**Kick-off: amphibious field rover**

Our survey crews inspect riverbanks, tidal flats and flooded sites that are unsafe on foot. They need a self-driving, battery-powered, four-wheeled amphibious rover with adjustable ground clearance and a pan-and-tilt camera turret. We need one a year, for our own use.

What it must do:

- Carry 10 kg of survey kit on the deck, behind the turret.
- Weigh no more than 125 kg empty and fit a trailer bed 1,650 mm long and 1,400 mm wide.
- Keep 5 km/h on firm ground, and climb and hold on a 25° slope with its payload. Each wheel needs 40 N m continuously for soft ground and tight turns.
- Set the clearance under the hull from the driver's desk, from 120 mm or less to at least 200 mm.
- Wade, and float with its payload if it loses the bottom, with the deck at least 150 mm above the water.
- Run for one hour at 1,800 W from a 48 V supply, in air up to 30 °C. Charging must not require opening the hull.
- Resist sand, mud and spray to IP65.
- Point a day camera, a thermal camera, a range finder and a light 150° to each side, and from 10° down to 50° up.

It must take our stock wheels: 400 mm across, 100 mm wide, with four M10 bolts on a 100 mm circle and a 50 mm centre bore. A bystander must be able to stop it by hand. If it dies in the field, another vehicle must be able to tow it out, even with flat batteries.

Our own sheet-metal and machine workshop will build it, with nylon parts printed outside. One rover a year pays for no moulds or press tools, and two fitters must be able to put it together.

## Design

**What the ground and the water ask**

I budget 95 kg, but a first sum of the parts comes nearer 113 kg. I therefore size for 114 kg plus 10 kg of payload, or 1,216 N. On 25° with 10% rolling drag, the rover needs 1,216 × (sin 25° + 0.1 cos 25°) = 624 N. That is 31 N m at each 200 mm wheel radius.

For the structure I take three times the standing load on one wheel, about 910 N, with 550 N sideways at the tyre. The arm that carries the spring then takes at most √(910² + 550²) = 1,060 N across its length.

**A box that floats**

A hull 1,300 × 430 mm sinks 124 / (1.3 × 0.43) = 222 mm at full load. At 410 mm high it keeps 188 mm of side above water.

A moulded shell would need a mould for one rover. A fully welded box of 1.5 mm sheet would warp along every seam. I weld a frame of 6061 tube, mostly 20 × 20 × 2 mm, and rivet laser-cut 5052 sheets to it on wet sealant: 1.5 mm walls and a 3 mm floor. The panels are clamped on dry and the frame is drilled through them, so hole positions need no weld accuracy. Square edges can cut a hand, so the workshop breaks the sheets' edges before painting.

The deck is three 3 mm plates on one foam gasket. The two end plates carry the height gear and stay on. The middle hatch lifts off with the turret.

**Motors inside, wheels outside**

Motors in the wheels would save the shafts. They would also put 2.4 kg more on each wheel and hold every motor under water when wading. I keep them in the hull.

Each is a 400 W brushless motor with a 32:1 planetary gearbox: 1.4 × 32 × 0.9 = 40 N m. At 84 rpm the wheel makes 6.3 km/h. Motor, gearbox and brake are 127 mm long. Two face each other across the hull with 26 mm between them, which sets the width.

Steered wheels would need swing room and another linkage. Skid steering needs only torque. With a friction of 0.6, turning on the spot takes 0.6 × 1,216 × 0.53 / 1.063 / 2 × 0.2 = 36 N m a wheel.

Each drive leaves through a turned cup welded into the hull side. A stub shaft runs there in its own double-row bearing, so only torque reaches the gearbox. Two lip seals with grease between them keep the water out. A telescopic shaft with two universal joints goes on to the wheel. Rubber gaiters cover all four inner joints.

**Wheels that stay upright over 61°**

A single swing arm would tilt the wheel as far as the arm swings. Two parallel arms, 250 mm long and 180 mm apart, keep it upright. Each is one bent 25 × 1.5 mm steel tube with turned eyes. At the outer edge of the upper arm's bridge, 1,060 N × 103 mm / (2 × 614 mm³) = 89 MPa, against 235 MPa yield.

The pivots are acetal bushes on stainless sleeves. One bush locates each arm and the other floats 0.9 mm each way, so welding errors don't bind it.

**Setting the height**

An actuator stacked on the coilover would stand about 200 mm above the deck even when closed. I lay it across the deck and turn its push through a triangular rocker. The highest pin then stays within 105 mm of the deck.

The spring is 19 N/mm. With about 84 kg sprung, it sinks 17 mm of its 70 mm stroke, or about 21 mm at the rear with the payload. That is about 435 N at the rocker, and 435 × 107 / 80 = 582 N at the actuator, which is rated at 1,500 N. Its screw locks itself, so it needs no brake. The 60 mm stroke takes ten seconds.

**The turret**

The pan shaft is hollow, so the cables rise through it and simply twist. That rules out endless turning but saves a slip ring. A sealed stepper and a 10:1 toothed belt give 0.65 × 10 = 6.5 N m before losses. On a 25° slope the head's weight asks for 0.66 × sin 25° = 0.28 N m.

A 3.2 N m servo with 2:1 gears tilts the head. A tension spring carries nearly all of the 0.66 N m, so the head only settles when power goes.

The covers are printed PA12, 3 mm thick for the most part. They need no tooling, and can have bosses, drains and curved walls in one piece.

**Power, heat and stopping**

Two 48 V, 28 Ah packs hold 2,688 Wh and lie low amidships. Each motor gives heat to the floor through an aluminium saddle. Two fans stir the air against the skin. With 580 W lost and 32 W/K through the skin, the skin settles about 18 K above the air.

A mushroom button on the stern cuts the drives and closes the spring-applied brakes, each 2 × 32 = 64 N m at the wheel. For towing, a stern socket takes 12 V from the other vehicle to lift them, and two eye bolts take the rope.

Along the walls, most power runs on one side and most signals on the other. Leads leave by glands or sealed sockets.

**Building and servicing it**

1. Weld the frame, then rivet the hull.
2. Fit the drives, brackets and corners, then leak-test the hull.
3. Screw on the end decks, then the height gear and wheels.
4. Lower in the shelves and fans through the hatch opening, and the packs last.
5. Build the turret on the hatch, fit the lashing eyes beside it and close the hull.

The packs come out with both shelves in place, but the hatch has 24 screws. Daily charging uses the stern socket.

**Check against the brief**

- **Payload:** met. Taking 10 kg on a 100 mm strip of hatch between rails 295 mm apart gives 48 MPa, or 145 MPa at three times the load, under the sheet's typical yield of 193 MPa. On 25°, loose kit needs a friction of tan 25° = 0.47 to stay put, which a wet deck may not give. Four M6 eyes therefore lash it down. They stand on wet sealant in the hatch, with washers and locknuts below.
- **Mass:** about 113 kg by estimate, under 125 kg; to be weighed.
- **Trailer:** met. It is 1,460 mm long, and 1,254 mm wide with the arms level, their widest position.
- **Clearance:** met by calculation, about 89 to 214 mm under the rivet heads at the loaded rear. At the wheels, the ends of the lower arms stay 94 mm above ground. At the lowest setting, a full bump leaves only about 3 mm under the hull. The tyres' squash comes off these heights and must be measured; beyond 3 mm, the bump stops must act sooner.
- **Speed, wheel torque and slope:** speed met at 6.3 km/h. The slope takes 31 N m of the drive's 40 to climb and 26 of the brakes' 64 to hold, but also a grip of about tan 25° + 0.1 = 0.57, to be tested. The gearbox's 40.3 N m leaves too little for the seals and joints after it, so the motor's rating or the ratio must rise. Whether the motors hold 40 N m for an hour depends on the heat test below.
- **Floating:** 188 mm of freeboard amidships by calculation, and less at the stern: the payload dips it by about 10 × 0.32 × 0.65 × 12 / (430 × 1.3³) = 0.026 m, to 162 mm against 150. The rover's own trim comes on top, so its centre of mass has to be worked out before release. Trim, stability and wading are to be tested. Only the turning tyres push it when afloat.
- **One hour at 1,800 W:** to be tested. Packs of 20 Ah would leave 120 Wh to spare on paper when new, which is too little to rely on. Full torque at top speed draws nearly 2.0 kW and would empty them in 58 minutes. The packs therefore hold 28 Ah each: with a fifth lost to age, 2 × 48 × 28 × 0.8 = 2,150 Wh remain, or about 65 minutes at that draw. That costs about 4 kg, 7 mm of freeboard and 28 mm of height over the tray.
- **30 °C:** missed in full sun. Out of the sun, packs at about 53 °C and motors at 100 °C by estimate, to be tested. A near-black deck would take in about 0.56 m² × 1,000 W/m² × 0.95 = 532 W of sun, or 17 K, so the hull is white. Its deck still takes in about 0.56 m² × 1,000 W/m² × 0.3 = 168 W, or 5 K. That puts the packs at about 58 °C, and the controllers cut the current from 55 °C. Further cooling, enough to keep the packs below that, has to be worked out.
- **IP65:** missed at the shafts' bare outer joints, otherwise to be tested. Spray could enter the sensor head by the light bar lead's 5 mm hole, by the cable slot and the two screw holes in the neck, and by the joint behind the head's face. Silicone therefore fills the hole and the slot round their leads and beds the face, and the neck's screws go in on wet sealant. The shafts' outer joints still need gaiters against sand.
- **Turret:** met, 170° each way, 15° down and 60° up.
- **Stock wheels, hand stop, towing and outside charging:** met, with four M10 threads on the hub's 100 mm circle, a 49.9 mm spigot and tow eyes for 140 kg each. Towing must stay below 9 km/h, or 2.5 m/s, where the motors generate 2.5 / 0.2 × 32 × 0.14 = 56 V.
- **Workshop:** none of our own parts needs a mould or a press tool. Assembly by two fitters is to be tested.
- **Self-driving and desk control:** not shown. Sensors, computer and radio are in the model; the software isn't, and must be proven.

Weak spots that stay open:

- At full droop the shafts bear 69 N m. The controllers allow 64, but a brake that closes on the move can put on up to 71, so the droop must shrink.
- The structural load case puts (910 cos 10° + 550 sin 10°) × 250 / 133 × 107 / 80 = 2.5 kN on an extended actuator. Its holding strength must be confirmed.
- The pivot brackets' ears are bent to about yield when drawn onto their sleeves. The forks' 0.5 mm of play must be cut.
- The drive hexagons have only 0.05 mm of play and may need fitting.
- The cameras' M3 screws are unproven under vibration and need a shake test.

The model that follows doesn't have the further cooling, the stronger drive, the outer gaiters, the smaller droop or the tighter forks yet. I won't release it until they are in.

design.py (build123d, millimetres) builds the pieces and their assembly, and ends with product, the parts list, where each made piece names the folder of its shop programs. Its other words: bodies: what moves as one, the first standing still; joins: how the copies of a body hold; joints: a tree, each at 0 in the pose drawn; flexible: thin and springy; loops: pins that close a linkage; couples: gears, screws, belts and cables; followers: pushed along until they touch; rolls: how it runs on the floor; springs: their two ends; cables: drawn only; order: each copy with the way it comes from, and how far; show: about six seconds of the product at work; set: formed after fitting; along: threaded on before the wire is fixed; carries: the load of its use; yearly: how many are made in a year; spec: the ratings, loads, sizes and flows of such a product; drives: what moves each axis; tools: tool points with their payload. Part 1 of 5:

FILE: design.py
"""Amphibious four-wheeled field rover: riveted hull, four height-adjustable wishbone corners, pan-and-tilt turret."""

from math import acos, asin, atan2, cos, degrees, hypot, pi, radians, sin, sqrt, tan

from build123d import *


# ---------------------------------------------------------------- sizes
# The nose points to -y. Heights are above the hull's underside, unless said otherwise.

# Hull
WIDTH, LENGTH, HEIGHT = 430, 1300, 410
SKIN = 1.5
FLOOR_T, DECK_T = 3, 3
GASKET_T, GASKET_GAP = 2.4, 1.5  # foam, free and squeezed: the deck stops on the rivet nuts' heads
TUBE, TUBE_WALL = 20, 2  # frame section
BEAM, BEAM_WALL = 40, 3  # the rails under the actuators and under the hatch's ends are 40 x 20
SIDE = WIDTH / 2
FRAME_TOP = HEIGHT - DECK_T - GASKET_GAP
FRAME_X, FRAME_Y = SIDE - SKIN - TUBE / 2, LENGTH / 2 - SKIN - TUBE / 2
LOW_Z, HIGH_Z = FLOOR_T + TUBE / 2, FRAME_TOP - TUBE / 2
MID_Z = (LOW_Z + HIGH_Z) / 2
AXLE_Y = 530
SIDE_POST_Y, SIDE_POST_RIVET = 2 * AXLE_Y - FRAME_Y, 190
BATTERY_RAIL_Y, TURRET_RAIL_Y, SHELF_RAIL_Y = 140, 160, 410
LOW_RAIL = 15  # battery and shelf rails are 20 x 15 and stand clear of the floor: bilge water runs under them
WELD_VENT, WELD_VENT_AT = 4, 100
BUNG_D, BUNG_COLLAR, DRAIN_THREAD = 17, (19, 2), 12  # the drain, in the stern rail
TOW_EYES, TOW_EYE_THREAD, TOW_EYE_L = (-178, 178), 8, 13  # DIN 580 M8, in the stern rail beside the corner posts
LASHING_EYES, LASHING_EYE = [(x, y) for y in (200, 440) for x in (-165, 165)], (6, 13)  # in the hatch, round the survey kit: thread and its length
SEAM_W, SEAM_DEPTH, SEAM_Z, SEAM_TOP = 0.9, 0.3, 212, 111  # the front panel's seams, across and upright
HATCH_Y, HATCH_GAP = 485, 1  # the seams of the deck, beside the actuators
PLATE_T = 8  # corner plate
CRUSH_SLEEVE = (6.4, 10, TUBE - TUBE_WALL)  # bore, diameter, length
TIE_STRIPS, TIE_STRIP_T = (-280, 0, 280), 2
RIVET, RIVET_HOLE = 4.8, 4.9
SIDE_RIVETS = [FRAME_Y * k / 6 for k in range(-5, 6)]
POST_RIVETS = [LOW_Z + (HIGH_Z - LOW_Z) * k / 6 for k in range(7)]
BROW_RIVETS = [FRAME_X * k / 7 for k in range(-5, 6, 2)]
CHIN_RIVETS = [FRAME_X * k / 9 for k in range(-7, 8, 2)]
FLOOR_SIDE_RIVETS = [FRAME_Y * k / 12 for k in range(-11, 12, 2)]
FLOOR_END_RIVETS = [-135, -45, 45, 135]
DECK_SIDE_SCREWS = [s * y for s in (-1, 1) for y in (50, 145, 300, 440, 556, 614)]  # those at 50 keep the gasket squeezed
DECK_END_SCREWS, HATCH_END_SCREWS = [-182, -100, 100, 182], [-170, -60, 60, 170]
STAND_SCREWS, SADDLE_SCREW = (120, 150, 180), 9
RIVET_NUT = {5: (7, 10, 1, 12), 6: (9, 13, 1.5, 14)}  # hole, head, head height, reach
SLOT_W, SLOT_H, SLOT_Z, BEZEL_W = 280, 24, 364, 6
PANE_T, PANE_LAP, PANE_BOND = 3, 7, 1.5  # the pane, its lap round the slot, and the elastic bond on each of its faces
STEREO = (175, 30, 30)  # camera behind the slot
STEREO_BASE, STEREO_SCREW = 132, 30

# Wheels and wishbones
TYRE_D, TYRE_W, LUGS, LUG_H = 400, 100, 12, 14
RIM_D, BEAD_D, BEAD_W = 232, 204, 70
WHEEL_PCD, WHEEL_PILOT = 100, 50
ARM, DROOP = 250, 42
EAR_REACH, EAR_R, EAR_T = 28, 21, 3
PIVOT_X, LOW_PIVOT_Z, PIVOT_RISE = SIDE + EAR_REACH, 24, 180
PIVOT_Y, PIVOT_HOLE = 72, 10.2
BRACKET_SCREW = LOW_PIVOT_Z - LOW_Z
ARM_TUBE, ARM_WALL, ARM_BEND, ARM_APEX = 25, 1.5, 50, 209.5
ARM_START = 8  # where the tube is cut, before it is notched
INSERT_D, INSERT_L, INSERT_COLLAR = 20, 32, 3
ROD_END_THREAD, ROD_END_L = 16, 70  # M16 x 1.5
EYE_D, EYE_W, BUSH_D, ROD_END_BORE, BUSH_W, SLEEVE_D, SLEEVE_L = 32, 30, 25, 22, 31.8, 14, 32.2
FLOATING_BUSH_W = 30.4  # one bush locates an arm; the other floats 0.9 each way, more than the brackets' spacing strays
BRACKET_FORK, CARRIER_FORK, FORK_LEAD = SLEEVE_L + 0.5, SLEEVE_L + 0.3, 1.5  # the bolt draws the ears in on the sleeve
BRIDGE_AT, BRIDGE_W, BRIDGE_T, LUG_RISE = 133, 28, 6, 30
HULL_Z = TYRE_D / 2 + ARM * sin(radians(DROOP)) - LOW_PIVOT_Z - PIVOT_RISE / 2  # the hull above the ground
CARRIER_X, WHEEL_Z = PIVOT_X + ARM * cos(radians(DROOP)), TYRE_D / 2 - HULL_Z
LEG_REACH = ARM_APEX - ARM_BEND - EYE_D / 2  # each leg meets its eye in the middle
LEG_SLANT = atan2(PIVOT_Y, LEG_REACH) - asin(ARM_BEND / hypot(PIVOT_Y, LEG_REACH))

# Carrier and axle, outward from the line of the rod ends
CARRIER_T, CARRIER_W, BOSS_D, BOSS_END, FORK_DEPTH, CARRIER_FILLET = 28, 48, 66, 58, 29, 8.5
WHEEL_BEARING = (25, 52, 15)
INNER_BEARING_AT, BEARING_GAP = -4, 22
OUTER_BEARING_AT = INNER_BEARING_AT + WHEEL_BEARING[2] + BEARING_GAP
HUB_AT = OUTER_BEARING_AT + WHEEL_BEARING[2]
INNER_SEAL, OUTER_SEAL = (30, 47, 7), (35, 52, 7)
CIRCLIPS = {42: (44.5, 1.85, 1.75), 52: (55, 2.15, 2), 68: (71, 2.65, 2.5)}  # DIN 472, by bore: the groove's diameter and width, the ring's thickness
CLIP_GROOVE = CIRCLIPS[WHEEL_BEARING[1]]
HUB_BORE, HUB_FACE, HUB_L, HUB_FLANGE, HUB_FLANGE_T = 20, 40, 45, 124, 12
HUB_WINDOW, HUB_WINDOW_PCD = 32, 86
RIM_DISC, WHEEL_AT = 4, 81
AXLE_THREAD, AXLE_PITCH, AXLE_END = 16, 1.5, 116
OUTER_JOINT_AT = -64
HUB_KEY, HUB_KEY_AT, HUB_KEY_FLOOR = (6, 6, 36), 69.5, HUB_BORE / 2 - 3.5  # DIN 6885

# Drive
DRIVE_Z, INNER_JOINT_X = 64, 220
YOKE_D, YOKE_HUB, YOKE_L, YOKE_SLOT, YOKE_GAP, YOKE_EAR, YOKE_BACK, TRUNNION = 45, 40, 46, 22, 28.5, 18, 32, 10  # DIN 808, 22 x 45
HEX, HEX_PLAY, HEX_BLANK = 17, 0.05, 19.4  # the hexagons that carry the wheel's torque, and the round that they are milled from
YOKE_PIN, YOKE_PIN_AT = 5, 35  # ISO 8752; it only holds the outer yoke on the axle
FLANGE_D, FLANGE_PCD, FLANGE_PILOT, FLANGE_T = 58, 47, 30, 4  # cardan flange 58, ISO 7646
SHAFT_D, SHAFT_TUBE_L, SHAFT_BAR_L = 25, 142, 115
WIPER_CAP_D, WIPER_CAP_BORE, WIPER_CAP_SEAT, WIPER_CAP_L = 34, 21, 6, 10.5  # from the tube's mouth: back over the tube, and out along the hexagon
WIPER_D, WIPER_T, WIPER_AT, WIPER_GRIP = 27, 2, 7, 0.3
NIPPLE_D, NIPPLE_THREAD, NIPPLE_GAP, GREASE_WAY = 6, 5.5, 0.5, 3  # DIN 71412 A M6: its taper thread tightens before the hexagon seats
CUP_D, CUP_BORE, CUP_PROUD = 70, 65, 8

# Cup and stub shaft, outward from the gearbox's face
STUB_BEARING, STUB_BEARING_AT, CUP_SEAL = (20, 42, 16), 6, (25, 42, 6)  # 3004, double row
STUB_CLIP = (19, 1.3, 1.2)  # DIN 471, 20 x 1.2
STUB_TIP, STUB_HEX_END, STUB_FACE, STUB_FLANGE_T, STUB_NOTCH = -20, 3.2, 54, 7, (10, 16)
CUP_FLOOR, CUP_NECK, CUP_COLLAR, CUP_COLLAR_L = 40, 61, 76, 4.5
GEARBOX_X = INNER_JOINT_X - YOKE_SLOT - FLANGE_T - STUB_FACE
CUP_L, CUP_SEAL_AT, CUP_CLIP_AT = SIDE + CUP_PROUD - GEARBOX_X, CUP_FLOOR - CUP_SEAL[2], STUB_BEARING_AT + STUB_BEARING[2]
GREASE_ROOM, CUP_PORT_TURN, CUP_PORT_THREAD = 3.5, 45, 7  # between the cup's two seals; the port lies between two gearbox screws
CUP_PORT_AT, SECOND_SEAL_AT = CUP_SEAL_AT - GREASE_ROOM / 2, CUP_SEAL_AT - GREASE_ROOM - CUP_SEAL[2]

# Gearmotor, shaft angle and gaiter
GEARBOX_D, GEARBOX_L, GEARBOX_PILOT, GEARBOX_PCD, RATIO = 60, 64, 40, 52, 32  # frame 60 planetary
MOTOR_D, MOTOR_L, MOTOR_PCD, MOTOR_FLANGE_T = 90, 44, 76, 8
BRAKE_D, BRAKE_L, BRAKE_PCD, BRAKE_SINK = 71, 19, 62, 5
OUTER_JOINT_X = CARRIER_X + OUTER_JOINT_AT
SHAFT_SLOPE = atan2(DRIVE_Z - WHEEL_Z, OUTER_JOINT_X - INNER_JOINT_X)
BOOT_CREST, BOOT_ROOT, BOOT_WALL = 40, 35, 1.5
BOOT_BEARING, BOOT_BEARING_AT, BOOT_SEAL = (25, 37, 7), 120, (25, 37, 7)  # 6805 behind a lip seal
BOOT_COLLAR_D, BOOT_COLLAR_L, BOOT_SHOULDER, BOOT_NECK = 43, 15, 2, (6, 14)  # outward from the bearing's back
BOOT_START = (21.5, 20, 31.5)  # where the folds leave the cuff: distance from the joint, dip and radius
SHORT_BOOT_FOLDS = [(27.5, 25, 38, 6), (32, 29, 27), (40, 35, 34, 6)]  # crest, root, crest; the crests sag to the inside of the bend
SHORT_BOOT_FLAT = 2  # the back of each fold
SHORT_BOOT_BEARING_AT = YOKE_BACK + 10  # a rear gaiter ends right behind the yoke

# Rockers, actuators and coilovers: (x, z) in a corner
PIN, PIN_GRIP, CHEEK_GAP, EYE_THICK = 8, 30, 20, 19.6  # ISO 7379 shoulder screw 8 x 30
ROCKER_T, ROCKER_R, ROCKER_HOLLOW = 5, 11, 6
ROCKER_AT = (SIDE, HEIGHT + 12)
SHOCK_TOP = (318, 450)
ACTUATOR_AT, ACTUATOR_SLOPE, ACTUATOR_OPEN, STROKE = (25, HEIGHT + 18), 23, 220, 60
ROD_TIP = (ACTUATOR_AT[0] + ACTUATOR_OPEN * cos(radians(ACTUATOR_SLOPE)), ACTUATOR_AT[1] + ACTUATOR_OPEN * sin(radians(ACTUATOR_SLOPE)))
ACTUATOR_MOTOR_AT, ACTUATOR_GEAR, ACTUATOR_END = 41, (14, 37), 141
ACTUATOR_W, ACTUATOR_LEAD = 43, (-50, 9, 12)  # the lead leaves the gear cover by a moulded grommet
ACTUATOR_SCREWS = [(-52, -10), (-20, -14), (-20, 14)]
SHOCK_FOOT = (PIVOT_X + BRIDGE_AT * cos(radians(DROOP)) + LUG_RISE * sin(radians(DROOP)),
              LOW_PIVOT_Z + PIVOT_RISE - BRIDGE_AT * sin(radians(DROOP)) + LUG_RISE * cos(radians(DROOP)))
SHOCK_L = hypot(SHOCK_TOP[0] - SHOCK_FOOT[0], SHOCK_TOP[1] - SHOCK_FOOT[1])
SHOCK_TRAVEL = 70
SPRING_D, SPRING_WIRE, SPRING_TURNS, SPRING_TOP, SPRING_FOOT = 52, 7, 15, 86, 36
SPRING_L = SHOCK_L - SPRING_TOP - SPRING_FOOT
SPRING_FREE = 196  # the rover's weight takes up a quarter of the stroke
STAND_FOOT, SADDLE_FLOOR = 18, 4

# Turret: heights above the deck
PAN = 5
PLINTH, PLINTH_H, SHELL = 300, 100, 3
DOME_D, TILT_Z, DOME_SLOT, DOME_SLOT_DROP = 252, 244, 40, 54
PLINTH_SCREWS = [(138, -110), (138, 110)]
PAN_BEARING, PAN_BEARING_Z, PAN_HOUSING_D, PAN_HOUSING_H = (40, 68, 15), 12, 88, 73
PAN_SHAFT_SEAL, PAN_CLIP_Z = (45, 68, 8), 62
PAN_FOOT_PCD, PAN_TOP_PCD, PULLEY_PCD, PAN_BORE = 76, 78, 58, 18.5
PAN_FOOT_THREAD, PAN_TOP_THREAD, READER_THREAD, GLAND_THREAD, SIDE_THREAD = 15, 11, 6, 12, 15  # depths
PAN_FOOT_D, PAN_FOOT_H, O_RING, O_RING_GAP = 96, 5, 2, 1.5
PAN_COLLAR, PAN_FLANGE, PAN_FLANGE_Z, PAN_SPIGOT, PAN_TAIL, PAN_TAIL_Z = PAN_SHAFT_SEAL[0], 70, 97, 32, 35, -16
TABLE_D, TABLE_T, TABLE_Z = 270, 5, 104  # the collar under the dome: a lid over the plinth's opening
PLINTH_OPENING, UPSTAND = 254, 2.5
MOTOR_PLATE_T, TABLE_SCREW = 5, (24, 17)
PAN_STOP_R, PAN_STOP_H = 88, 21  # a screw head under the turntable meets a post at 175 degrees
TABLE_TOP = TABLE_Z + TABLE_T
BELT_PITCH, PINION_TEETH, PULLEY_TEETH, BELT_SINK = 3, 16, 160, 0.38  # HTD 3M
PAN_MOTOR_Y, BELT_Z, NEMA_HOLES = 115.3, 90.5, 31  # for a belt of 537
STEPPER_L, STEPPER_LEAD = 68, (29, -58)
PINION_R, PULLEY_R = (n * BELT_PITCH / 2 / pi - BELT_SINK for n in (PINION_TEETH, PULLEY_TEETH))
READER_X, READER_SCREW, READER_H = 35, 12, 13
CHEEK_X, CHEEK_T, CHEEK_SCREW, CHEEK_R = 30, 10, 22, 24
TILT_BEARING, TILT_SHAFT_D, TILT_HUB, TILT_PIN = (12, 28, 8), 16, 40, 4
MODULE, TILT_TEETH, SERVO_TEETH, GEAR_W, GEAR_SCREW = 2, 36, 18, 12, 14
HORN_D, HORN_PCD, HORN_H = 20, 14, 5  # the servo's disc
SERVO_DROP = MODULE * (TILT_TEETH + SERVO_TEETH) / 2
SERVO_OFFSET, SERVO_HOLES, TILT_ENCODER_SCREW = 10.1, (10, 49.5), 19  # standard servo
TILT_ARM_L, TILT_ARM_T, TILT_ARM_H, NECK_SCREW = 118, 12, 24, 6
BALANCE_ARM, BALANCE_FOOT, BALANCE_X = 30, 30, -18  # the head's balance spring: behind the tilt axis, above the turntable, beside the arm
BALANCE_D, BALANCE_WIRE, ANCHOR_GROOVE = 10, 1, 4
DRUM_PCD, CAP_SCREWS, CAP_SCREW_DROP = 224, (30, 90, 150), 7
HEAD_BACK, HEAD_FRONT = -143, -177
HEAD_OUTLINE = [(-38, -32), (36, -32), (36, 14), (58, 14), (58, 55), (-38, 55)]
FACE_SCREWS = [(-32, -26), (30, -26), (52, 49), (-32, 49)]
LENSES = {"Turret camera": (8, -8, 28), "Thermal camera": (2, 32, 17), "Range finder": (36, 33, 17)}  # x, z, diameter
BAR, BAR_Y, BAR_Z, BAR_SCREW = (140, 28, 32), -162, -53, 16

# Console, mast, lidar and lamps
CONSOLE, CONSOLE_Y = (336, 66, 120), 595
CONSOLE_SCREWS = [(x, y) for x in (-108, 156) for y in (-23, 23)]
CONSOLE_BLEND, CONSOLE_SHOULDER = 16, (60, 20)  # the shoulder's reach from the radome's axis, and its slope
LID, LID_AT, LID_T, LID_LAP = (240, 82), (20, 42), 2, 12  # on the console's back; the gap under it drains the console
AERIAL_Y = 10
WHIPS, WHIP_H, LONG_WHIP_H, WHIP_POST, WHIP_BASE = (-52, 38, 60), 160, 212, (42, 70), 9
RADOME_X, RADOME_D, RADOME_H, PEDESTAL_D = -131, 78, 58, 86
MAST_X, MAST_D, MAST_WALL, MAST_FOOT, MAST_L = 139, 16, 2, 105, 227
MAST_HEAD_Z, MAST_HEAD_D, MAST_FLARE, MAST_LID_H = 304, 150, 78, 26
LIDAR_Y, LIDAR_MOUNT, LIDAR_D, LIDAR_H = -601, (132, 84, 46), 74, 22
LIDAR_PCD, MOUNT_SCREWS = 50, [(-48, 8), (48, 8)]
DEPTH_CAMERA, DEPTH_CAMERA_X = (90, 24, 25), 8
HOOD_WALL, HOOD_GAP, HOOD_R, HOOD_PANE_T, HOOD_BOND, HOOD_PROUD = 2, 0.5, 8, 2, 0.5, 4.5
MOUNT_ROOM, MOUNT_GASKET_W, MOUNT_GASKET_T, MOUNT_GASKET_GAP = 76, 5, 3, 2  # the dry room behind the camera, and the foam under it, free and squeezed
LIDAR_SEAL, LIDAR_LEAD = 66, 15  # the O-ring's bore, and the hole for the lidar's plug
LAMP, LAMP_OUT, LAMP_FACE = 78, 33, 34
LAMP_Y, LAMP_Z, LAMP_EAR_Z = 606, 367, 340
TAIL_LAMP_Y, TAIL_LAMP_Z, LAMP_EAR_T = 645, 420, 6

# Openings for cables and switches
ACTUATOR_GLAND = (80, -572)  # in the fore deck: no outside lead ties the hatch down. A lead goes through its gland with bare crimp contacts, which then click into their housing.
DECK_SOCKETS = {12: [(26, 612), (-26, 612)], 8: [(112, 612), (-74, 612)]}  # inside the console: the rear actuators and the tail lamps
SOCKETS = {12: (16, 1.5, 10, 20, 9, 19), 8: (10, 0.75, 8, 13, 7, 12)}  # IEC 61076-2: thread in the deck, its pitch and length, flange, tail, nut across flats
PLUGS = {12: (8.5, 20, 55), 8: (6.5, 12.5, 43)}  # length of the thread, diameter, length
SOCKET_NUT_T = 2.5
STEPPER_GLAND = (70, 70)
SMALL_GLANDS = [*[(s * ACTUATOR_GLAND[0], ACTUATOR_GLAND[1]) for s in (1, -1)], STEPPER_GLAND]
NOSE_GLAND = (-18, 16)  # beside the depth camera's plug
LARGE_GLANDS = [(NOSE_GLAND[0], LIDAR_Y + NOSE_GLAND[1]), (0, CONSOLE_Y), (80, CONSOLE_Y)]
USB_PORT, USB_ROOM = (9, 3.4, 7), (14, 8.4)  # USB-C: the socket, and the room for a plug's grip
LAMP_GLAND = (-575, 320)
LAMP_PIP, LAMP_PIP_AT, LAMP_THREAD = 4, 10, 16  # a pip clocks each lamp on its one screw
SEAL_T, SEAL_GAP = 1, 0.8  # rubber washers, free and squeezed
BONDED_SEALS = {5: (5.7, 9, 1), 6: (6.7, 11, 1), 12: (12.7, 18, 1.5)}  # bore, diameter, thickness
NYLON_WASHER, WASHER_M6 = (4.3, 9, 0.8), (6.4, 12, 1.6)
VENT_AT, PROBES = (175, -95), [(60, -600), (60, 600)]
STERN_Z, STOP_X, ISOLATOR_X, CHARGE_X, TOW_X = 330, 0, 110, -110, -155
ISOLATOR_FLANGE, ISOLATOR_BODY, ISOLATOR_SCREW = (60, 10), (46, 32), 24  # across and high; half the screws' square
ISOLATOR_STUDS, STUD_COVER = 26, (19, 18)  # two M8 studs under covers

# Batteries and equipment
PACK, PACK_X = (160, 245, 98), 80
TRAY_T, TRAY_LIP, STRAP_W, BEND_R = 2, 22, 30, 2
TRAY_WINDOW = (110, 190)  # the air reaches each pack from below
PAD_L, PAD_T, PAD_GAP = 200, 3, 2  # foam under each strap, free and squeezed
RAIL_TOP = LOW_Z + TUBE / 2
TRAY_Z = RAIL_TOP + RIVET_NUT[5][2]
SHELF, SHELF_T, SHELF_X, SHELF_SPACER = (372, 290), 2.5, 172, 55
SHELF_NOTCH = (44, 22)  # over each strap's foot: the packs come out with the shelves in place
SHELF_Y = (BATTERY_RAIL_Y + SHELF_RAIL_Y) / 2
SHELF_Z = TRAY_Z + SHELF_SPACER + SHELF_T
CASE_EAR, CASE_FOOT, POST_H = 7, 3, 8
CLINCH_HOLE = 5.4  # self-clinching nut M4
CASES = {  # length, width, height, and the terminals on top
    "Motor controller": (96, 64, 24, {"+": (-32, -22), "-": (-14, -22), "can in": (14, -22), "can out": (32, -22), "phases": (-14, 22), "hall": (14, 22)}),
    "Contactor": (56, 56, 62, {"in": (-14, 0), "out": (14, 0), "coil +": (-8, 19), "coil -": (8, 19)}),
    "Main fuse": (70, 26, 24, {"in": (-24, 0), "out": (24, 0)}),
    "Bus bar": (100, 22, 16, {k: (-40 + 16 * k, 0) for k in range(6)}),
    "Fuse block": (100, 36, 22, {k: (-40 + 16 * k, 0) for k in range(6)}),
    "Fuse holder": (34, 16, 20, {"in": (-10, 0), "out": (10, 0)}),
    "Diode": (50, 30, 18, {"anode": (-16, 0), "cathode": (16, 0)}),
    "Precharger": (70, 30, 18, {"in": (-26, -7), "out": (26, -7), "coil +": (-8, -7), "coil -": (8, -7), "key +": (-17, 7), "key -": (17, 7)}),
    "Converter": (74, 74, 30, {"+": (-24, 26), "-": (-8, 26), "out": (8, -26), "out 2": (24, -26)}),
    "Computer": (110, 104, 46, {k: (-45 + 13 * k, 42) for k in range(8)}),
    "Radio": (70, 46, 20, {"data": (-24, -13), "aerials": (24, 13)}),
    "Navigation unit": (50, 36, 16, {"data": (-15, -8), "aerial": (15, 8)}),
}
CONTROLLER_X, CONTROLLER_Y = 118, 92
EQUIPMENT = {  # the case, the shelf (-1 front, 1 rear), and the place on it; y runs towards the motors
    "Motor controller": ("Motor controller", [(e, s * e * CONTROLLER_X, CONTROLLER_Y) for e in (-1, 1) for s in (1, -1)]),
    "Contactor": ("Contactor", [(1, 0, 80)]),
    "Precharger": ("Precharger", [(1, -120, 18)]),
    "Main fuse": ("Main fuse", [(1, 0, -115)]),
    "Charge fuse": ("Fuse holder", [(1, 120, -110)]),
    "Charge diode": ("Diode", [(1, 120, 18)]),
    "Logic fuse": ("Fuse holder", [(1, -120, -110)]),
    "Fuse block": ("Fuse block", [(1, 0, 20)]),
    "Bus bar": ("Bus bar", [(1, 0, -30)]),
    "Logic converter": ("Converter", [(1, -120, -60)]),
    "Drive converter": ("Converter", [(1, 120, -60)]),
    "Computer": ("Computer", [(-1, 105, -65)]),
    "Radio": ("Radio", [(-1, 110, 22)]),
    "Navigation unit": ("Navigation unit", [(-1, 0, 55)]),
}
BOARD, BOARD_T, BOARD_AT, BOARD_LIFT = (170, 140), 1.6, (-72, -45), 10
BOARD_HOLES = [(x * (BOARD[0] / 2 - 5), y * (BOARD[1] / 2 - 5)) for x in (-1, 1) for y in (-1, 1)] + [(0, -36), (0, 44)]
PLUG_H = 7
BOARD_PLUGS = {  # the middle of each connector
    "drives": (-65, -62), "logic": (-49, -62), "coil": (-38, -62), **{f"brake {k}": (9 * k - 38, -62) for k in range(1, 5)},
    **{f"lamp {k}": (9 * k - 2, -62) for k in range(1, 5)}, "light bar": (43, -62), "stepper": (55, -62), "servo": (69, -62), "stop": (-77, -47),
    **{f"actuator {k}": (40 * k - 100, 62) for k in range(1, 5)}, "fan 1": (-40, 62), "fan 2": (40, 62), "tow": (10, -15),
    "pan encoder": (78, 24), "tilt encoder": (78, 12), "probe 1": (78, 0), "probe 2": (78, -12), "can": (78, -24), "host": (78, -36),
}
LANE_X = 183  # the harness runs along the walls: power on the left, signals on the right

# Cooling
# At 40 N m on every wheel the rover loses 580 W. Each gearmotor sheds its 120 W through its cup (1 W/K), through a saddle into the floor (0.7 W/K on land, 2 afloat) and into a
# fan's draught (0.8 W/K); the shelves lie on ledges on the walls. The skin gives 32 W/K to the air outside, so after an hour at 30 C the packs are at 53 C and the motors at 100 C.
# In full sun the controllers cut the current back, from 55 C in a pack or 120 C in a winding.
MOTOR_SADDLE, SADDLE_HOLE, SADDLE_HOLE_AT, FILLER_T = (60, 24, 40), 13, (19, 9.5), 1  # across, high, along the motor
LEDGE, LEDGE_L, GAP_PAD, GAP_PAD_GAP = (50, 30, 3), 70, (20, 1.5), 1.2
LEDGE_HOLE = 10  # a controller's screw and clinch nut stand in it
FAN, FAN_T, FAN_FLANGE, FAN_BORE, FAN_HUB, FAN_PITCH = 92, 25, 4, 88, 37, 82.5
FAN_LEAN, FAN_AT, FAN_FOOT, FAN_FOOT_SCREW, FAN_BRACKET_T = 60, 54, 35, (30, 28), 2  # it blows down on the two motors

# Standard fasteners
HEADS = {"ISO4762": {3: (5.5, 3), 4: (7, 4), 5: (8.5, 5)}, "ISO7380": {4: (7.6, 2.2), 5: (9.5, 2.75), 6: (10.5, 3.3)},
         "ISO7045": {3: (5.6, 2.4)}, "TAPPING": {2.9: (5.5, 2.4), 4.2: (8, 3.5)}, "ISO4017": {10: (16, 6.4)}}
LOCKNUTS = {4: (7, 3.2, 5), 6: (10, 5.2, 7), 10: (16, 8.4, 11.4), 16: (24, 14.8, 19.6)}
THIN_NUTS = {6: (10, 3), 12: (18, 6), 16: (24, 8), 20: (26, 6)}
GLANDS = {12: (15, 22), 20: (24, 28)}
CLEAR = {2.9: 3.4, 3: 3.4, 4: 4.5, 4.2: 4.8, 5: 5.5, 6: 6.6, 8: 9, 10: 11}
PILOT = {2.9: 2.3, 4.2: 3.3}

CUT = Mode.SUBTRACT


# ---------------------------------------------------------------- sketches
def at_x(x):
    return Plane.YZ.offset(x)


def at_y(y):
    """A plane that faces the nose: what is extruded from it grows towards -y."""
    return Plane.XZ.offset(-y)


def at_z(z):
    return Plane.XY.offset(z)


def polar(r, angle):
    return r * cos(radians(angle)), r * sin(radians(angle))


def radial(angle, z, r=0):
    return Plane((*polar(r, angle), z), x_dir=(0, 0, 1), z_dir=(*polar(1, angle), 0))


def ring_of(count, pcd, start=45):
    return [polar(pcd / 2, start + 360 * k / count) for k in range(count)]


def four(x, y):
    return [(a * x, b * y) for a in (-1, 1) for b in (-1, 1)]


def outline(points, plane=Plane.XZ, r=0):
    with BuildSketch(plane) as sketch:
        with BuildLine():
            Polyline(*points, close=True)
        make_face()
        if r:
            fillet(sketch.vertices(), r)
    return sketch.sketch


def discs(d, points=((0, 0),), plane=Plane.XY):
    with BuildSketch(plane) as sketch:
        with Locations(*points):
            Circle(d / 2)
    return sketch.sketch


def pads(w, h, points=((0, 0),), plane=Plane.XY, r=0):
    with BuildSketch(plane) as sketch:
        with Locations(*points):
            RectangleRounded(w, h, r) if r else Rectangle(w, h)
    return sketch.sketch


def slots(length, w, points=((0, 0),), plane=Plane.XY, turn=0):
    with BuildSketch(plane) as sketch:
        with Locations(*points):
            SlotCenterToCenter(length, w, rotation=turn)
    return sketch.sketch


def hexagon(flats, plane=Plane.XY):
    with BuildSketch(plane) as sketch:
        RegularPolygon(flats / 2, 6, major_radius=False)
    return sketch.sketch


def collar(bore, d, low, high, edge=0.5):
    """Half the section of a plain ring with broken edges."""
    a, b = bore / 2, d / 2
    return outline([(a + edge, low), (b - edge, low), (b, low + edge), (b, high - edge), (b - edge, high), (a + edge, high), (a, high - edge), (a, low + edge)])


def box_section(plane, w=TUBE, h=TUBE, wall=TUBE_WALL):
    with BuildSketch(plane) as sketch:
        Rectangle(w, h)
        Rectangle(w - 2 * wall, h - 2 * wall, mode=CUT)
    return sketch.sketch


def gear_teeth(teeth, start):
    """Involute teeth of 20 degrees with 0.3 of backlash in the pair; one tooth points along start."""
    pitch, pressure = MODULE * teeth / 2, radians(20)
    base, root, tip = pitch * cos(pressure), pitch - 1.25 * MODULE, pitch + MODULE
    radii = (max(base, root + 0.3), pitch, tip)
    half = [degrees((pi * MODULE / 2 - 0.15) / (2 * pitch) + tan(pressure) - pressure - tan(acos(base / r)) + acos(base / r)) for r in radii]
    with BuildSketch() as sketch:
        with BuildLine():
            for k in range(teeth):
                a = start + 360 * k / teeth
                up, down = ([polar(r, a + way * h) for r, h in zip(radii, half)] for way in (-1, 1))
                Line(polar(root, a - half[0]), up[0])
                ThreePointArc(*up)
                Line(up[2], down[2])
                ThreePointArc(*down[::-1])
                Polyline(down[0], polar(root, a + half[0]), polar(root, a + 360 / teeth - half[0]))
        make_face()
    return sketch.sketch


# ---------------------------------------------------------------- frame
# Only the vents are drilled in the loose tubes. The welded frame is drilled through its panels, clamped on dry, so every hole lines up.
def make_top_longeron():
    with BuildPart() as tube:
        extrude(box_section(Plane.XZ), FRAME_Y - TUBE / 2, both=True)
        extrude(discs(RIVET_HOLE, [(y, 0) for y in SIDE_RIVETS], Plane.YZ), TUBE, mode=CUT)
        extrude(discs(RIVET_NUT[6][0], [(0, y) for y in DECK_SIDE_SCREWS]), TUBE, mode=CUT)
        extrude(discs(WELD_VENT, [(0, WELD_VENT_AT)]), -TUBE, mode=CUT)
    return tube.part


def make_bottom_longeron():
    with BuildPart() as tube:
        extrude(box_section(Plane.XZ), FRAME_Y - TUBE / 2, both=True)
        extrude(discs(RIVET_HOLE, [(y, 0) for y in SIDE_RIVETS], Plane.YZ), TUBE, mode=CUT)
        extrude(discs(RIVET_HOLE, [(0, y) for y in FLOOR_SIDE_RIVETS]), -TUBE, mode=CUT)
        extrude(discs(WELD_VENT, [(0, WELD_VENT_AT)]), TUBE, mode=CUT)
        for d, way in ((CLEAR[6], 1), (CRUSH_SLEEVE[1] + 0.2, -1)):
            extrude(discs(d, [(a + b, 0) for a, b in four(AXLE_Y, PIVOT_Y)], Plane.YZ), way * TUBE, mode=CUT)
    return tube.part


def make_corner_post():
    rivets = [(0, z - MID_Z) for z in POST_RIVETS]
    with BuildPart() as tube:
        extrude(box_section(Plane.XY), (HIGH_Z - LOW_Z + TUBE) / 2, both=True)
        extrude(discs(RIVET_HOLE, rivets, Plane.YZ), TUBE, mode=CUT)
        extrude(discs(RIVET_HOLE, rivets, Plane.XZ), TUBE, mode=CUT)
    return tube.part


def make_side_post():
    with BuildPart() as tube:
        extrude(box_section(Plane.XY), (HIGH_Z - LOW_Z - TUBE) / 2, both=True)
        extrude(discs(RIVET_HOLE, [(0, SIDE_POST_RIVET - MID_Z)], Plane.YZ), TUBE, mode=CUT)
        extrude(discs(WELD_VENT, plane=Plane.YZ), -TUBE, mode=CUT)
    return tube.part


def cross_rail(top=(), top_hole=RIVET_NUT[5][0], front=(), under=(), high=TUBE):
    with BuildPart() as tube:
        extrude(box_section(Plane.YZ, TUBE, high), FRAME_X - TUBE / 2, both=True)
        extrude(discs(WELD_VENT, [(WELD_VENT_AT, 0)], Plane.XZ), -TUBE, mode=CUT)
        if top:
            extrude(discs(top_hole, [(x, 0) for x in top]), TUBE, mode=CUT)
        if front:
            extrude(discs(RIVET_HOLE, [(x, 0) for x in front], Plane.XZ), TUBE, mode=CUT)
        if under:
            extrude(discs(RIVET_HOLE, [(x, 0) for x in under]), -TUBE, mode=CUT)
    return tube.part


ACTUATOR_RAIL_SCREWS = [s * x for s in (-1, 1) for x in (SADDLE_SCREW, *STAND_SCREWS)]


def make_top_end_rail():
    return cross_rail(top=DECK_END_SCREWS, top_hole=RIVET_NUT[6][0], front=BROW_RIVETS)


def make_bottom_end_rail():
    return cross_rail(front=CHIN_RIVETS, under=FLOOR_END_RIVETS)


def make_stern_rail():
    with BuildPart() as tube:
        add(make_bottom_end_rail())
        extrude(discs(BUNG_D, [(x, 0) for x in (0, *TOW_EYES)], Plane.XZ), TUBE, both=True, mode=CUT)
    return tube.part


def tapped_bung(thread, depth):
    r, (collar_d, collar_t) = BUNG_D / 2 - 0.05, BUNG_COLLAR
    with BuildPart() as bung:
        revolve(outline([(0, 0), (r - 0.5, 0), (r, -0.5), (r, -TUBE), (collar_d / 2, -TUBE), (collar_d / 2, -TUBE - collar_t), (0, -TUBE - collar_t)]))
        extrude(discs(thread), -depth, mode=CUT)
    return bung.part


def make_drain_bung():
    """Welded through the stern rail, so that the plug lies above the floor and is undone from outside"""
    return tapped_bung(DRAIN_THREAD, TUBE + BUNG_COLLAR[1])  # M12 x 1.5 for a DIN 908 plug


def make_tow_bung():
    """Welded through the stern rail; its thread is blind, so no water follows the eye bolt"""
    return tapped_bung(TOW_EYE_THREAD, TOW_EYE_L + 1)


def make_actuator_rail():
    """Stands on edge: it takes the pull of two rocker stands and the push of two actuators"""
    with BuildPart() as tube:
        extrude(box_section(Plane.YZ, TUBE, BEAM, BEAM_WALL), FRAME_X - TUBE / 2, both=True)
        extrude(discs(RIVET_NUT[6][0], [(x, 0) for x in ACTUATOR_RAIL_SCREWS]), BEAM, mode=CUT)
        extrude(discs(WELD_VENT, [(WELD_VENT_AT, 0)], Plane.XZ), -TUBE, mode=CUT)
    return tube.part


def make_hatch_rail():
    """Lies flat under a seam of the deck"""
    with BuildPart() as tube:
        extrude(box_section(Plane.YZ, BEAM, TUBE), FRAME_X - TUBE / 2, both=True)
        extrude(discs(RIVET_NUT[6][0], [(x, TUBE / 2) for x in HATCH_END_SCREWS]), TUBE, mode=CUT)
        extrude(discs(WELD_VENT, [(WELD_VENT_AT, 0)], Plane.XZ), -BEAM, mode=CUT)
    return tube.part


def make_tie_strip():
    """The harness is tied to it, through each pair of holes"""
    with BuildPart() as strip:
        extrude(pads(TUBE, HIGH_Z - LOW_Z, [(0, MID_Z)], Plane.YZ, r=2), TIE_STRIP_T)
        extrude(discs(6, [(0, z) for z in range(140, 361, 20)], Plane.YZ), TIE_STRIP_T, mode=CUT)
    return strip.part


def make_turret_rail():
    return cross_rail()


def make_battery_rail():
    return cross_rail(top=[-SHELF_X, -PACK_X, PACK_X, SHELF_X], high=LOW_RAIL)


def make_shelf_rail():
    return cross_rail(top=[-SHELF_X, SHELF_X], high=LOW_RAIL)


BRACKET_HOLES = [(y, LOW_PIVOT_Z + rise + z) for rise in (0, PIVOT_RISE) for y, z in four(PIVOT_Y, BRACKET_SCREW)]
TAPPED_BRACKET_HOLES = [(y, z) for y, z in BRACKET_HOLES if z > RAIL_TOP]


def make_corner_plate():
    """Takes the wishbone brackets and the drive cup of one corner"""
    lamp_y = LAMP_Y - AXLE_Y
    with BuildPart() as plate:
        extrude(pads(FRAME_Y - SIDE_POST_Y - TUBE, HIGH_Z - LOW_Z - TUBE, [(0, MID_Z)], Plane.YZ), PLATE_T)
        extrude(discs(CUP_D + 0.3, [(0, DRIVE_Z)], Plane.YZ), PLATE_T, mode=CUT)
        for w, h, z in ((124, 138, 304), (164, 88, 279), (96, 31, 205.5), (164, 66, 143)):
            extrude(pads(w, h, [(0, z)], Plane.YZ, r=12), PLATE_T, mode=CUT)
        extrude(discs(6, TAPPED_BRACKET_HOLES, Plane.YZ), PLATE_T, mode=CUT)
        extrude(discs(CLEAR[6], [(y, z) for y in (-lamp_y, lamp_y) for z in (LAMP_Z, LAMP_EAR_Z)], Plane.YZ), PLATE_T, mode=CUT)
    return plate.part


GEARBOX_SCREWS, FLANGE_SCREWS = ring_of(4, GEARBOX_PCD, 0), ring_of(4, FLANGE_PCD)
CUP_SHOULDER, CUP_STOP = 37, SIDE - SKIN - PLATE_T - GEARBOX_X


def make_drive_cup():
    """The wet pocket of the inner joint. Its floor centres the gearbox, and holds the stub shaft's bearing and two seals.

    Both lips face the water: grease that is pumped in between them shuts the inner one, and flushes the grit out from under the outer.
    """
    outer, neck, stop, pilot, seat = CUP_D / 2, CUP_NECK / 2, CUP_COLLAR / 2, GEARBOX_PILOT / 2, STUB_BEARING[1] / 2
    groove, wide, _ = CIRCLIPS[STUB_BEARING[1]]
    with BuildPart() as cup:
        revolve(outline([(pilot + 0.5, 0), (neck - 0.5, 0), (neck, 0.5), (neck, SECOND_SEAL_AT - 1), (outer, SECOND_SEAL_AT + 2), (outer, CUP_STOP - CUP_COLLAR_L),
                         (stop, CUP_STOP - CUP_COLLAR_L), (stop, CUP_STOP), (outer, CUP_STOP), (outer, CUP_L - 1), (outer - 1, CUP_L), (CUP_BORE / 2 + 0.5, CUP_L),
                         (CUP_BORE / 2, CUP_L - 0.5), (CUP_BORE / 2, CUP_FLOOR), (seat + 0.4, CUP_FLOOR), (seat, CUP_FLOOR - 0.7), (seat, STUB_BEARING_AT),
                         (CUP_SHOULDER / 2, STUB_BEARING_AT), (CUP_SHOULDER / 2, 3.5), (pilot, 3.5), (pilot, 0.5)]))
        extrude(discs(groove, plane=at_z(CUP_CLIP_AT)), wide, mode=CUT)
        extrude(discs(groove, plane=at_z(CUP_SEAL_AT)), -GREASE_ROOM, mode=CUT)
        extrude(discs(CLEAR[5], GEARBOX_SCREWS), CUP_FLOOR, mode=CUT)
        for d, depth in ((NIPPLE_D, CUP_PORT_THREAD), (GREASE_WAY, outer)):
            extrude(discs(d, plane=radial(CUP_PORT_TURN, CUP_PORT_AT, outer)), -depth, mode=CUT)
    return cup.part


def hexagon_flats(z):
    """What the mill takes from a round end."""
    with BuildSketch(at_z(z)) as flats:
        Circle(HEX_BLANK / 2 + 1)
        RegularPolygon((HEX - HEX_PLAY) / 2, 6, major_radius=False, mode=CUT)
    return flats.sketch


def make_stub_shaft():
    """Runs in a bearing of its own, so that only torque reaches the gearbox. Its hexagon passes the seals untouched; their track is hardened and ground"""
    blank, seat, track, flange, pilot = HEX_BLANK / 2, STUB_BEARING[0] / 2, CUP_SEAL[0] / 2, FLANGE_D / 2, FLANGE_PILOT / 2 - 0.02
    back, groove = STUB_FACE - STUB_FLANGE_T, STUB_BEARING_AT - STUB_CLIP[1]
    with BuildPart() as stub:
        revolve(outline([(0, STUB_TIP), (blank - 1.5, STUB_TIP), (blank, STUB_TIP + 1.5), (blank, STUB_HEX_END), (seat, STUB_HEX_END), (seat, groove), (STUB_CLIP[0] / 2, groove),
                         (STUB_CLIP[0] / 2, STUB_BEARING_AT), (seat, STUB_BEARING_AT), (seat, CUP_CLIP_AT), (track - 0.8, CUP_CLIP_AT), (track, CUP_CLIP_AT + 2),
                         (track, back - 2), (track + 2, back), (flange, back), (flange, STUB_FACE), (pilot, STUB_FACE), (pilot, STUB_FACE + 1.1), (pilot - 0.4, STUB_FACE + 1.5),
                         (0, STUB_FACE + 1.5)]))
        extrude(hexagon_flats(STUB_TIP), STUB_HEX_END - STUB_TIP, mode=CUT)
        with BuildSketch(at_z(back)), PolarLocations((GEARBOX_PCD + STUB_NOTCH[0]) / 2, 4):
            RectangleRounded(2 * STUB_NOTCH[0], STUB_NOTCH[1], STUB_NOTCH[0] / 2)  # the gearbox's screws pass here, within 8 degrees each way
        extrude(amount=STUB_FLANGE_T, mode=CUT)
        extrude(discs(5, FLANGE_SCREWS, at_z(back)), STUB_FLANGE_T, mode=CUT)
    return stub.part


# ---------------------------------------------------------------- skin
POST_ROWS = [(s, z) for s in (-1, 1) for z in POST_RIVETS]
SIDE_SEAM = [(y, z) for y in SIDE_RIVETS for z in (LOW_Z, HIGH_Z)] + [(s * FRAME_Y, z) for s, z in POST_ROWS] + [(s * SIDE_POST_Y, SIDE_POST_RIVET) for s in (-1, 1)]
END_SEAM = [(x, HIGH_Z) for x in BROW_RIVETS] + [(x, LOW_Z) for x in CHIN_RIVETS] + [(s * FRAME_X, z) for s, z in POST_ROWS]
FLOOR_SEAM = [(s * FRAME_X, y) for s in (-1, 1) for y in FLOOR_SIDE_RIVETS] + [(x, s * FRAME_Y) for s in (-1, 1) for x in FLOOR_END_RIVETS]
DECK_SEAM = ([(s * FRAME_X, y) for s in (-1, 1) for y in DECK_SIDE_SCREWS] + [(x, s * FRAME_Y) for s in (-1, 1) for x in DECK_END_SCREWS]
             + [(x, s * (HATCH_Y - TUBE / 2)) for s in (-1, 1) for x in HATCH_END_SCREWS])
DECK_RAIL_HOLES = [(x, s * AXLE_Y) for s in (-1, 1) for x in ACTUATOR_RAIL_SCREWS]
SHELL_SCREWS = ([(s * x, s * y) for s in (1, -1) for x, y in PLINTH_SCREWS] + [(x, CONSOLE_Y + y) for x, y in CONSOLE_SCREWS]
                + [(x, LIDAR_Y + y) for x, y in MOUNT_SCREWS])
READER_HOLES = [(READER_X, -READER_SCREW), (READER_X, READER_SCREW)]
ISOLATOR_SCREWS = four(ISOLATOR_SCREW, ISOLATOR_SCREW)


def make_side_panel():
    with BuildPart() as panel:
        extrude(pads(LENGTH, FRAME_TOP, [(0, FRAME_TOP / 2)], Plane.YZ), SKIN)
        extrude(discs(RIVET_HOLE, SIDE_SEAM, Plane.YZ), SKIN, mode=CUT)
        extrude(discs(CLEAR[6], [(e * AXLE_Y + y, z) for e in (-1, 1) for y, z in BRACKET_HOLES], Plane.YZ), SKIN, mode=CUT)
        extrude(discs(CLEAR[6], [(-LAMP_Y, LAMP_Z), (LAMP_Y, LAMP_Z), (LAMP_Y, LAMP_EAR_Z)], Plane.YZ), SKIN, mode=CUT)
        extrude(discs(CUP_D + 4, [(-AXLE_Y, DRIVE_Z), (AXLE_Y, DRIVE_Z)], Plane.YZ), SKIN, mode=CUT)  # the gap round the cups is filled with sealant
        extrude(discs(12.3, [LAMP_GLAND], Plane.YZ), SKIN, mode=CUT)
        extrude(discs(LAMP_PIP + 0.2, [(LAMP_PIP_AT - LAMP_Y, LAMP_Z)], Plane.YZ), SKIN, mode=CUT)
    return panel.part


def make_front_panel():
    with BuildPart() as panel:
        extrude(pads(WIDTH - 2 * SKIN, FRAME_TOP, [(0, FRAME_TOP / 2)], Plane.XZ), SKIN)
        extrude(discs(RIVET_HOLE, END_SEAM, Plane.XZ), SKIN, mode=CUT)
        extrude(pads(SLOT_W, SLOT_H, [(0, SLOT_Z)], Plane.XZ, r=2), SKIN, mode=CUT)
        extrude(pads(WIDTH, SEAM_W, [(0, SEAM_Z)], at_y(-SKIN)), -SEAM_DEPTH, mode=CUT)  # one watertight sheet, with its seams scored in
        extrude(pads(SEAM_W, SEAM_TOP - LOW_Z, [(0, (SEAM_TOP + LOW_Z) / 2)], at_y(-SKIN)), -SEAM_DEPTH, mode=CUT)
    return panel.part

def make_rear_panel():
    with BuildPart() as panel:
        extrude(pads(WIDTH - 2 * SKIN, FRAME_TOP, [(0, FRAME_TOP / 2)], Plane.XZ), SKIN)
        extrude(discs(RIVET_HOLE, END_SEAM, Plane.XZ), SKIN, mode=CUT)
        extrude(discs(22.3, [(x, STERN_Z) for x in (STOP_X, CHARGE_X, TOW_X)], Plane.XZ), SKIN, mode=CUT)  # 22 mm panel devices
        extrude(discs(ISOLATOR_BODY[0] + 0.5, [(ISOLATOR_X, STERN_Z)], Plane.XZ), SKIN, mode=CUT)
        extrude(discs(CLEAR[4], [(ISOLATOR_X + x, STERN_Z + z) for x, z in ISOLATOR_SCREWS], Plane.XZ), SKIN, mode=CUT)
        extrude(discs(DRAIN_THREAD + 0.5, [(0, LOW_Z)], Plane.XZ), SKIN, mode=CUT)
        extrude(discs(CLEAR[TOW_EYE_THREAD], [(x, LOW_Z) for x in TOW_EYES], Plane.XZ), SKIN, mode=CUT)
    return panel.part


def make_floor():
    with BuildPart() as floor:
        extrude(pads(WIDTH - 2 * SKIN, LENGTH - 2 * SKIN), FLOOR_T)
        extrude(discs(RIVET_HOLE, FLOOR_SEAM), FLOOR_T, mode=CUT)
    return floor.part


def on_deck(end, points):
    """Those of the points that lie on the fore deck (-1), the hatch (0) or the aft deck (1)."""
    return [(x, y) for x, y in points if (y > HATCH_Y) - (y < -HATCH_Y) == end]


def end_deck(end):
    """Carries a pair of actuators, and stays on when the hatch is lifted."""
    length = (LENGTH - HATCH_GAP) / 2 - HATCH_Y
    leads = [(12.3, SMALL_GLANDS)] if end < 0 else [(SOCKETS[size][0] + 0.2, points) for size, points in DECK_SOCKETS.items()]
    with BuildPart() as deck:
        extrude(pads(WIDTH, length, [(0, end * (LENGTH - length) / 2)], r=2), DECK_T)
        for d, points in ((CLEAR[6], DECK_SEAM + DECK_RAIL_HOLES), (CLEAR[4.2], SHELL_SCREWS), (20.3, LARGE_GLANDS), *leads):
            extrude(discs(d, on_deck(end, points)), DECK_T, mode=CUT)
    return deck.part


def make_fore_deck():
    return end_deck(-1)


def make_aft_deck():
    return end_deck(1)


def make_deck_hatch():
    """Lifts off with the turret on it: packs, shelves and gearmotors come out here."""
    with BuildPart() as hatch:
        extrude(pads(WIDTH, 2 * HATCH_Y - HATCH_GAP, r=2), DECK_T)
        for d, points in ((CLEAR[6], DECK_SEAM + LASHING_EYES), (CLEAR[5], ring_of(4, PAN_FOOT_PCD)), (CLEAR[4.2], SHELL_SCREWS), (CLEAR[3], READER_HOLES),
                          (12.3, [*SMALL_GLANDS, VENT_AT]), (PAN_BEARING[0] + 4, [(0, 0)])):
            extrude(discs(d, on_deck(0, points)), DECK_T, mode=CUT)
    return hatch.part


def make_deck_gasket():
    """Soft closed-cell EPDM in one piece, with a strip on each rail under the deck"""
    rails = sorted((s * y, w) for s in (-1, 1) for y, w in ((FRAME_Y, TUBE), (AXLE_Y, TUBE), (HATCH_Y, BEAM), (TURRET_RAIL_Y, TUBE)))
    with BuildPart() as gasket:
        extrude(pads(WIDTH, LENGTH, r=2), GASKET_T)
        for (a, u), (b, v) in zip(rails, rails[1:]):
            extrude(pads(2 * FRAME_X - TUBE, b - a - (u + v) / 2, [(0, (a + b + (u - v) / 2) / 2)], r=3), GASKET_T, mode=CUT)
        extrude(discs(RIVET_NUT[6][1] + 0.5, DECK_SEAM + DECK_RAIL_HOLES), GASKET_T, mode=CUT)
    return gasket.part


def make_window():
    with BuildPart() as pane:
        extrude(pads(SLOT_W + 2 * PANE_LAP, SLOT_H + 2 * PANE_LAP, plane=Plane.XZ, r=3), -PANE_T)
    return pane.part


def make_bezel():
    """The rim round the slot, with a bar between the two eyes."""
    eye = (SLOT_W - BEZEL_W) / 2
    with BuildPart() as bezel:
        extrude(pads(SLOT_W + 2 * BEZEL_W, SLOT_H + 2 * BEZEL_W, plane=Plane.XZ, r=3), DECK_T)
        extrude(pads(eye, SLOT_H, [(s * (eye + BEZEL_W) / 2, 0) for s in (-1, 1)], Plane.XZ, r=2), DECK_T, mode=CUT)
    return bezel.part


def make_camera_holder():
    """A hood behind the pane that shuts out the light and carries the stereo camera"""
    w, h, depth = SLOT_W + 2 * PANE_LAP, SLOT_H + 2 * PANE_LAP, STEREO[1] + 2
    with BuildPart() as holder:
        extrude(pads(w, h, plane=Plane.XZ, r=3), -depth - SHELL)
        extrude(pads(w - 12, h - 6, plane=Plane.XZ, r=1), -depth, mode=CUT)
        extrude(discs(CLEAR[3], [(-STEREO_SCREW, 0), (STEREO_SCREW, 0)], at_y(depth)), -SHELL, mode=CUT)
        extrude(pads(*USB_ROOM, plane=at_y(depth), r=2), -SHELL, mode=CUT)
        extrude(pads(STEREO[0] + 4, depth, [(0, depth / 2)]), -h, mode=CUT)  # the camera drops out here
    return holder.part


# ---------------------------------------------------------------- wishbones
def make_pivot_bracket():
    base, half = -EAR_REACH, BRACKET_FORK / 2
    with BuildPart() as bracket:
        with BuildSketch(at_z(-EAR_R)):
            with Locations((base + 50, 0)):
                RectangleRounded(100, 2 * (half + EAR_T), 2 * EAR_T)
                RectangleRounded(100 - 2 * EAR_T, 2 * half, EAR_T, mode=CUT)
        extrude(amount=2 * EAR_R)
        extrude(slots(2 * EAR_REACH, 2 * EAR_R, [(base, 0)], Plane.XZ), BRACKET_FORK, both=True, mode=Mode.INTERSECT)
        extrude(outline([(EAR_R, -half - FORK_LEAD), (EAR_R, half + FORK_LEAD), (EAR_R - half - FORK_LEAD, 0)], Plane.XY), EAR_R, both=True, mode=CUT)  # lead-in
        extrude(discs(PIVOT_HOLE, plane=Plane.XZ), BRACKET_FORK, both=True, mode=CUT)
        extrude(discs(CLEAR[6], [(0, -BRACKET_SCREW), (0, BRACKET_SCREW)], at_x(base)), EAR_T, mode=CUT)
    return bracket.part


ARM_TUBE_START = (ARM_START, -PIVOT_Y + (ARM_START - EYE_D / 2) * tan(LEG_SLANT))
ARM_BEND_START = (ARM_APEX - ARM_BEND + ARM_BEND * sin(LEG_SLANT), -ARM_BEND * cos(LEG_SLANT))


def make_arm_tube():
    (x0, y0), (x1, y1) = ARM_TUBE_START, ARM_BEND_START
    with BuildPart() as arm:
        with BuildLine() as path:
            Line((x0, y0), (x1, y1))
            ThreePointArc((x1, y1), (ARM_APEX, 0), (x1, -y1))
            Line((x1, -y1), (x0, -y0))
        with BuildSketch(Plane((x0, y0, 0), x_dir=(-sin(LEG_SLANT), cos(LEG_SLANT), 0), z_dir=(cos(LEG_SLANT), sin(LEG_SLANT), 0))):
            Circle(ARM_TUBE / 2)
            Circle(ARM_TUBE / 2 - ARM_WALL, mode=CUT)
        sweep(path=path.wire())
        extrude(discs(EYE_D, plane=Plane.XZ), 2 * PIVOT_Y, both=True, mode=CUT)  # notches for the eyes
        extrude(discs(INSERT_D, plane=at_x(ARM_APEX)), ARM_TUBE, both=True, mode=CUT)
    return arm.part


def make_arm_eye():
    with BuildPart() as eye:
        revolve(collar(BUSH_D, EYE_D, -EYE_W / 2, EYE_W / 2))
    return eye.part


def make_arm_insert():
    """Lines the hole in the apex, so that the rod end's nuts can't crush the tube."""
    r, bore, low = INSERT_D / 2 - 0.05, ROD_END_THREAD / 2 + 0.1, INSERT_COLLAR - INSERT_L
    with BuildPart() as insert:
        revolve(outline([(bore, low), (r - 0.5, low), (r, low + 0.5), (r, 0), (ARM_TUBE / 2, 0), (ARM_TUBE / 2, INSERT_COLLAR), (bore, INSERT_COLLAR)]))
    return insert.part


def make_bridge():
    ends = [(x, PIVOT_Y - (BRIDGE_AT + x - EYE_D / 2) * tan(LEG_SLANT) - ARM_TUBE / 2 / cos(LEG_SLANT)) for x in (-BRIDGE_W / 2, BRIDGE_W / 2)]
    with BuildPart() as bridge:
        extrude(outline([(x, -y) for x, y in ends] + ends[::-1], Plane.XY), BRIDGE_T)
    return bridge.part


def make_shock_lug():
    with BuildPart() as lug:
        extrude(outline([(-BRIDGE_W / 2, BRIDGE_T / 2 - LUG_RISE), (BRIDGE_W / 2, BRIDGE_T / 2 - LUG_RISE), (ROCKER_R, 0), (-ROCKER_R, 0)], Plane.XY), BRIDGE_T)
        extrude(discs(2 * ROCKER_R), BRIDGE_T)
        extrude(discs(PIN), BRIDGE_T, mode=CUT)
    return lug.part


def make_pivot_bush(d=BUSH_D, width=BUSH_W):
    with BuildPart() as bush:
        revolve(collar(SLEEVE_D, d + 0.1, -width / 2, width / 2))
    return bush.part


def make_floating_bush():
    return make_pivot_bush(width=FLOATING_BUSH_W)


def make_rod_end_bush():
    return make_pivot_bush(ROD_END_BORE)


def make_pivot_sleeve():
    with BuildPart() as sleeve:
        revolve(collar(PIVOT_HOLE, SLEEVE_D - 0.2, -SLEEVE_L / 2, SLEEVE_L / 2, 0.3))
    return sleeve.part


# ---------------------------------------------------------------- carriers and hubs
def carrier_column():
    with BuildSketch(at_x(-CARRIER_T / 2)) as column:
        Rectangle(CARRIER_W, PIVOT_RISE + CARRIER_T)
        Circle(BOSS_D / 2)
        fillet(column.vertices().filter_by_position(Axis.Y, -BOSS_D, BOSS_D), CARRIER_FILLET)
        with Locations((0, PIVOT_RISE / 2), (0, -PIVOT_RISE / 2)):
            RectangleRounded(CARRIER_FORK, 2 * FORK_DEPTH, CARRIER_FILLET, mode=CUT)
    return column.sketch


def make_carrier():
    back, seat, groove = -CARRIER_T / 2, WHEEL_BEARING[1] / 2, CLIP_GROOVE[0] / 2
    with BuildPart() as carrier:
        extrude(carrier_column(), CARRIER_T)
        extrude(slots(PIVOT_RISE, CARRIER_T, plane=Plane.XZ, turn=90), BOSS_D, both=True, mode=Mode.INTERSECT)
        extrude(pads(CARRIER_FORK + 2 * FORK_LEAD, 2 * (FORK_DEPTH + FORK_LEAD), [(0, -PIVOT_RISE / 2), (0, PIVOT_RISE / 2)], at_x(back), r=CARRIER_FILLET + FORK_LEAD),
                2 * FORK_LEAD, taper=45, mode=CUT)  # lead-in
        extrude(discs(BOSS_D, plane=at_x(back)), BOSS_END - back)
        revolve(outline([(back, 0), (back, INNER_SEAL[1] / 2 + 0.5), (back + 0.5, INNER_SEAL[1] / 2), (INNER_BEARING_AT, INNER_SEAL[1] / 2), (INNER_BEARING_AT, seat),
                         (HUB_AT, seat), (HUB_AT, groove), (HUB_AT + CLIP_GROOVE[1], groove), (HUB_AT + CLIP_GROOVE[1], seat), (BOSS_END - 0.5, seat),
                         (BOSS_END, seat + 0.5), (BOSS_END, 0)], Plane.XY), Axis.X, mode=CUT)  # seats of the 6205 bearings and their seals
        extrude(discs(PIVOT_HOLE, [(0, -PIVOT_RISE / 2), (0, PIVOT_RISE / 2)], Plane.XZ), CARRIER_W, both=True, mode=CUT)
    return carrier.part


AXLE_START, AXLE_COLLAR = OUTER_JOINT_AT + YOKE_SLOT + 1, OUTER_JOINT_AT + YOKE_L
AXLE_RELIEF = HUB_AT + HUB_L - 2
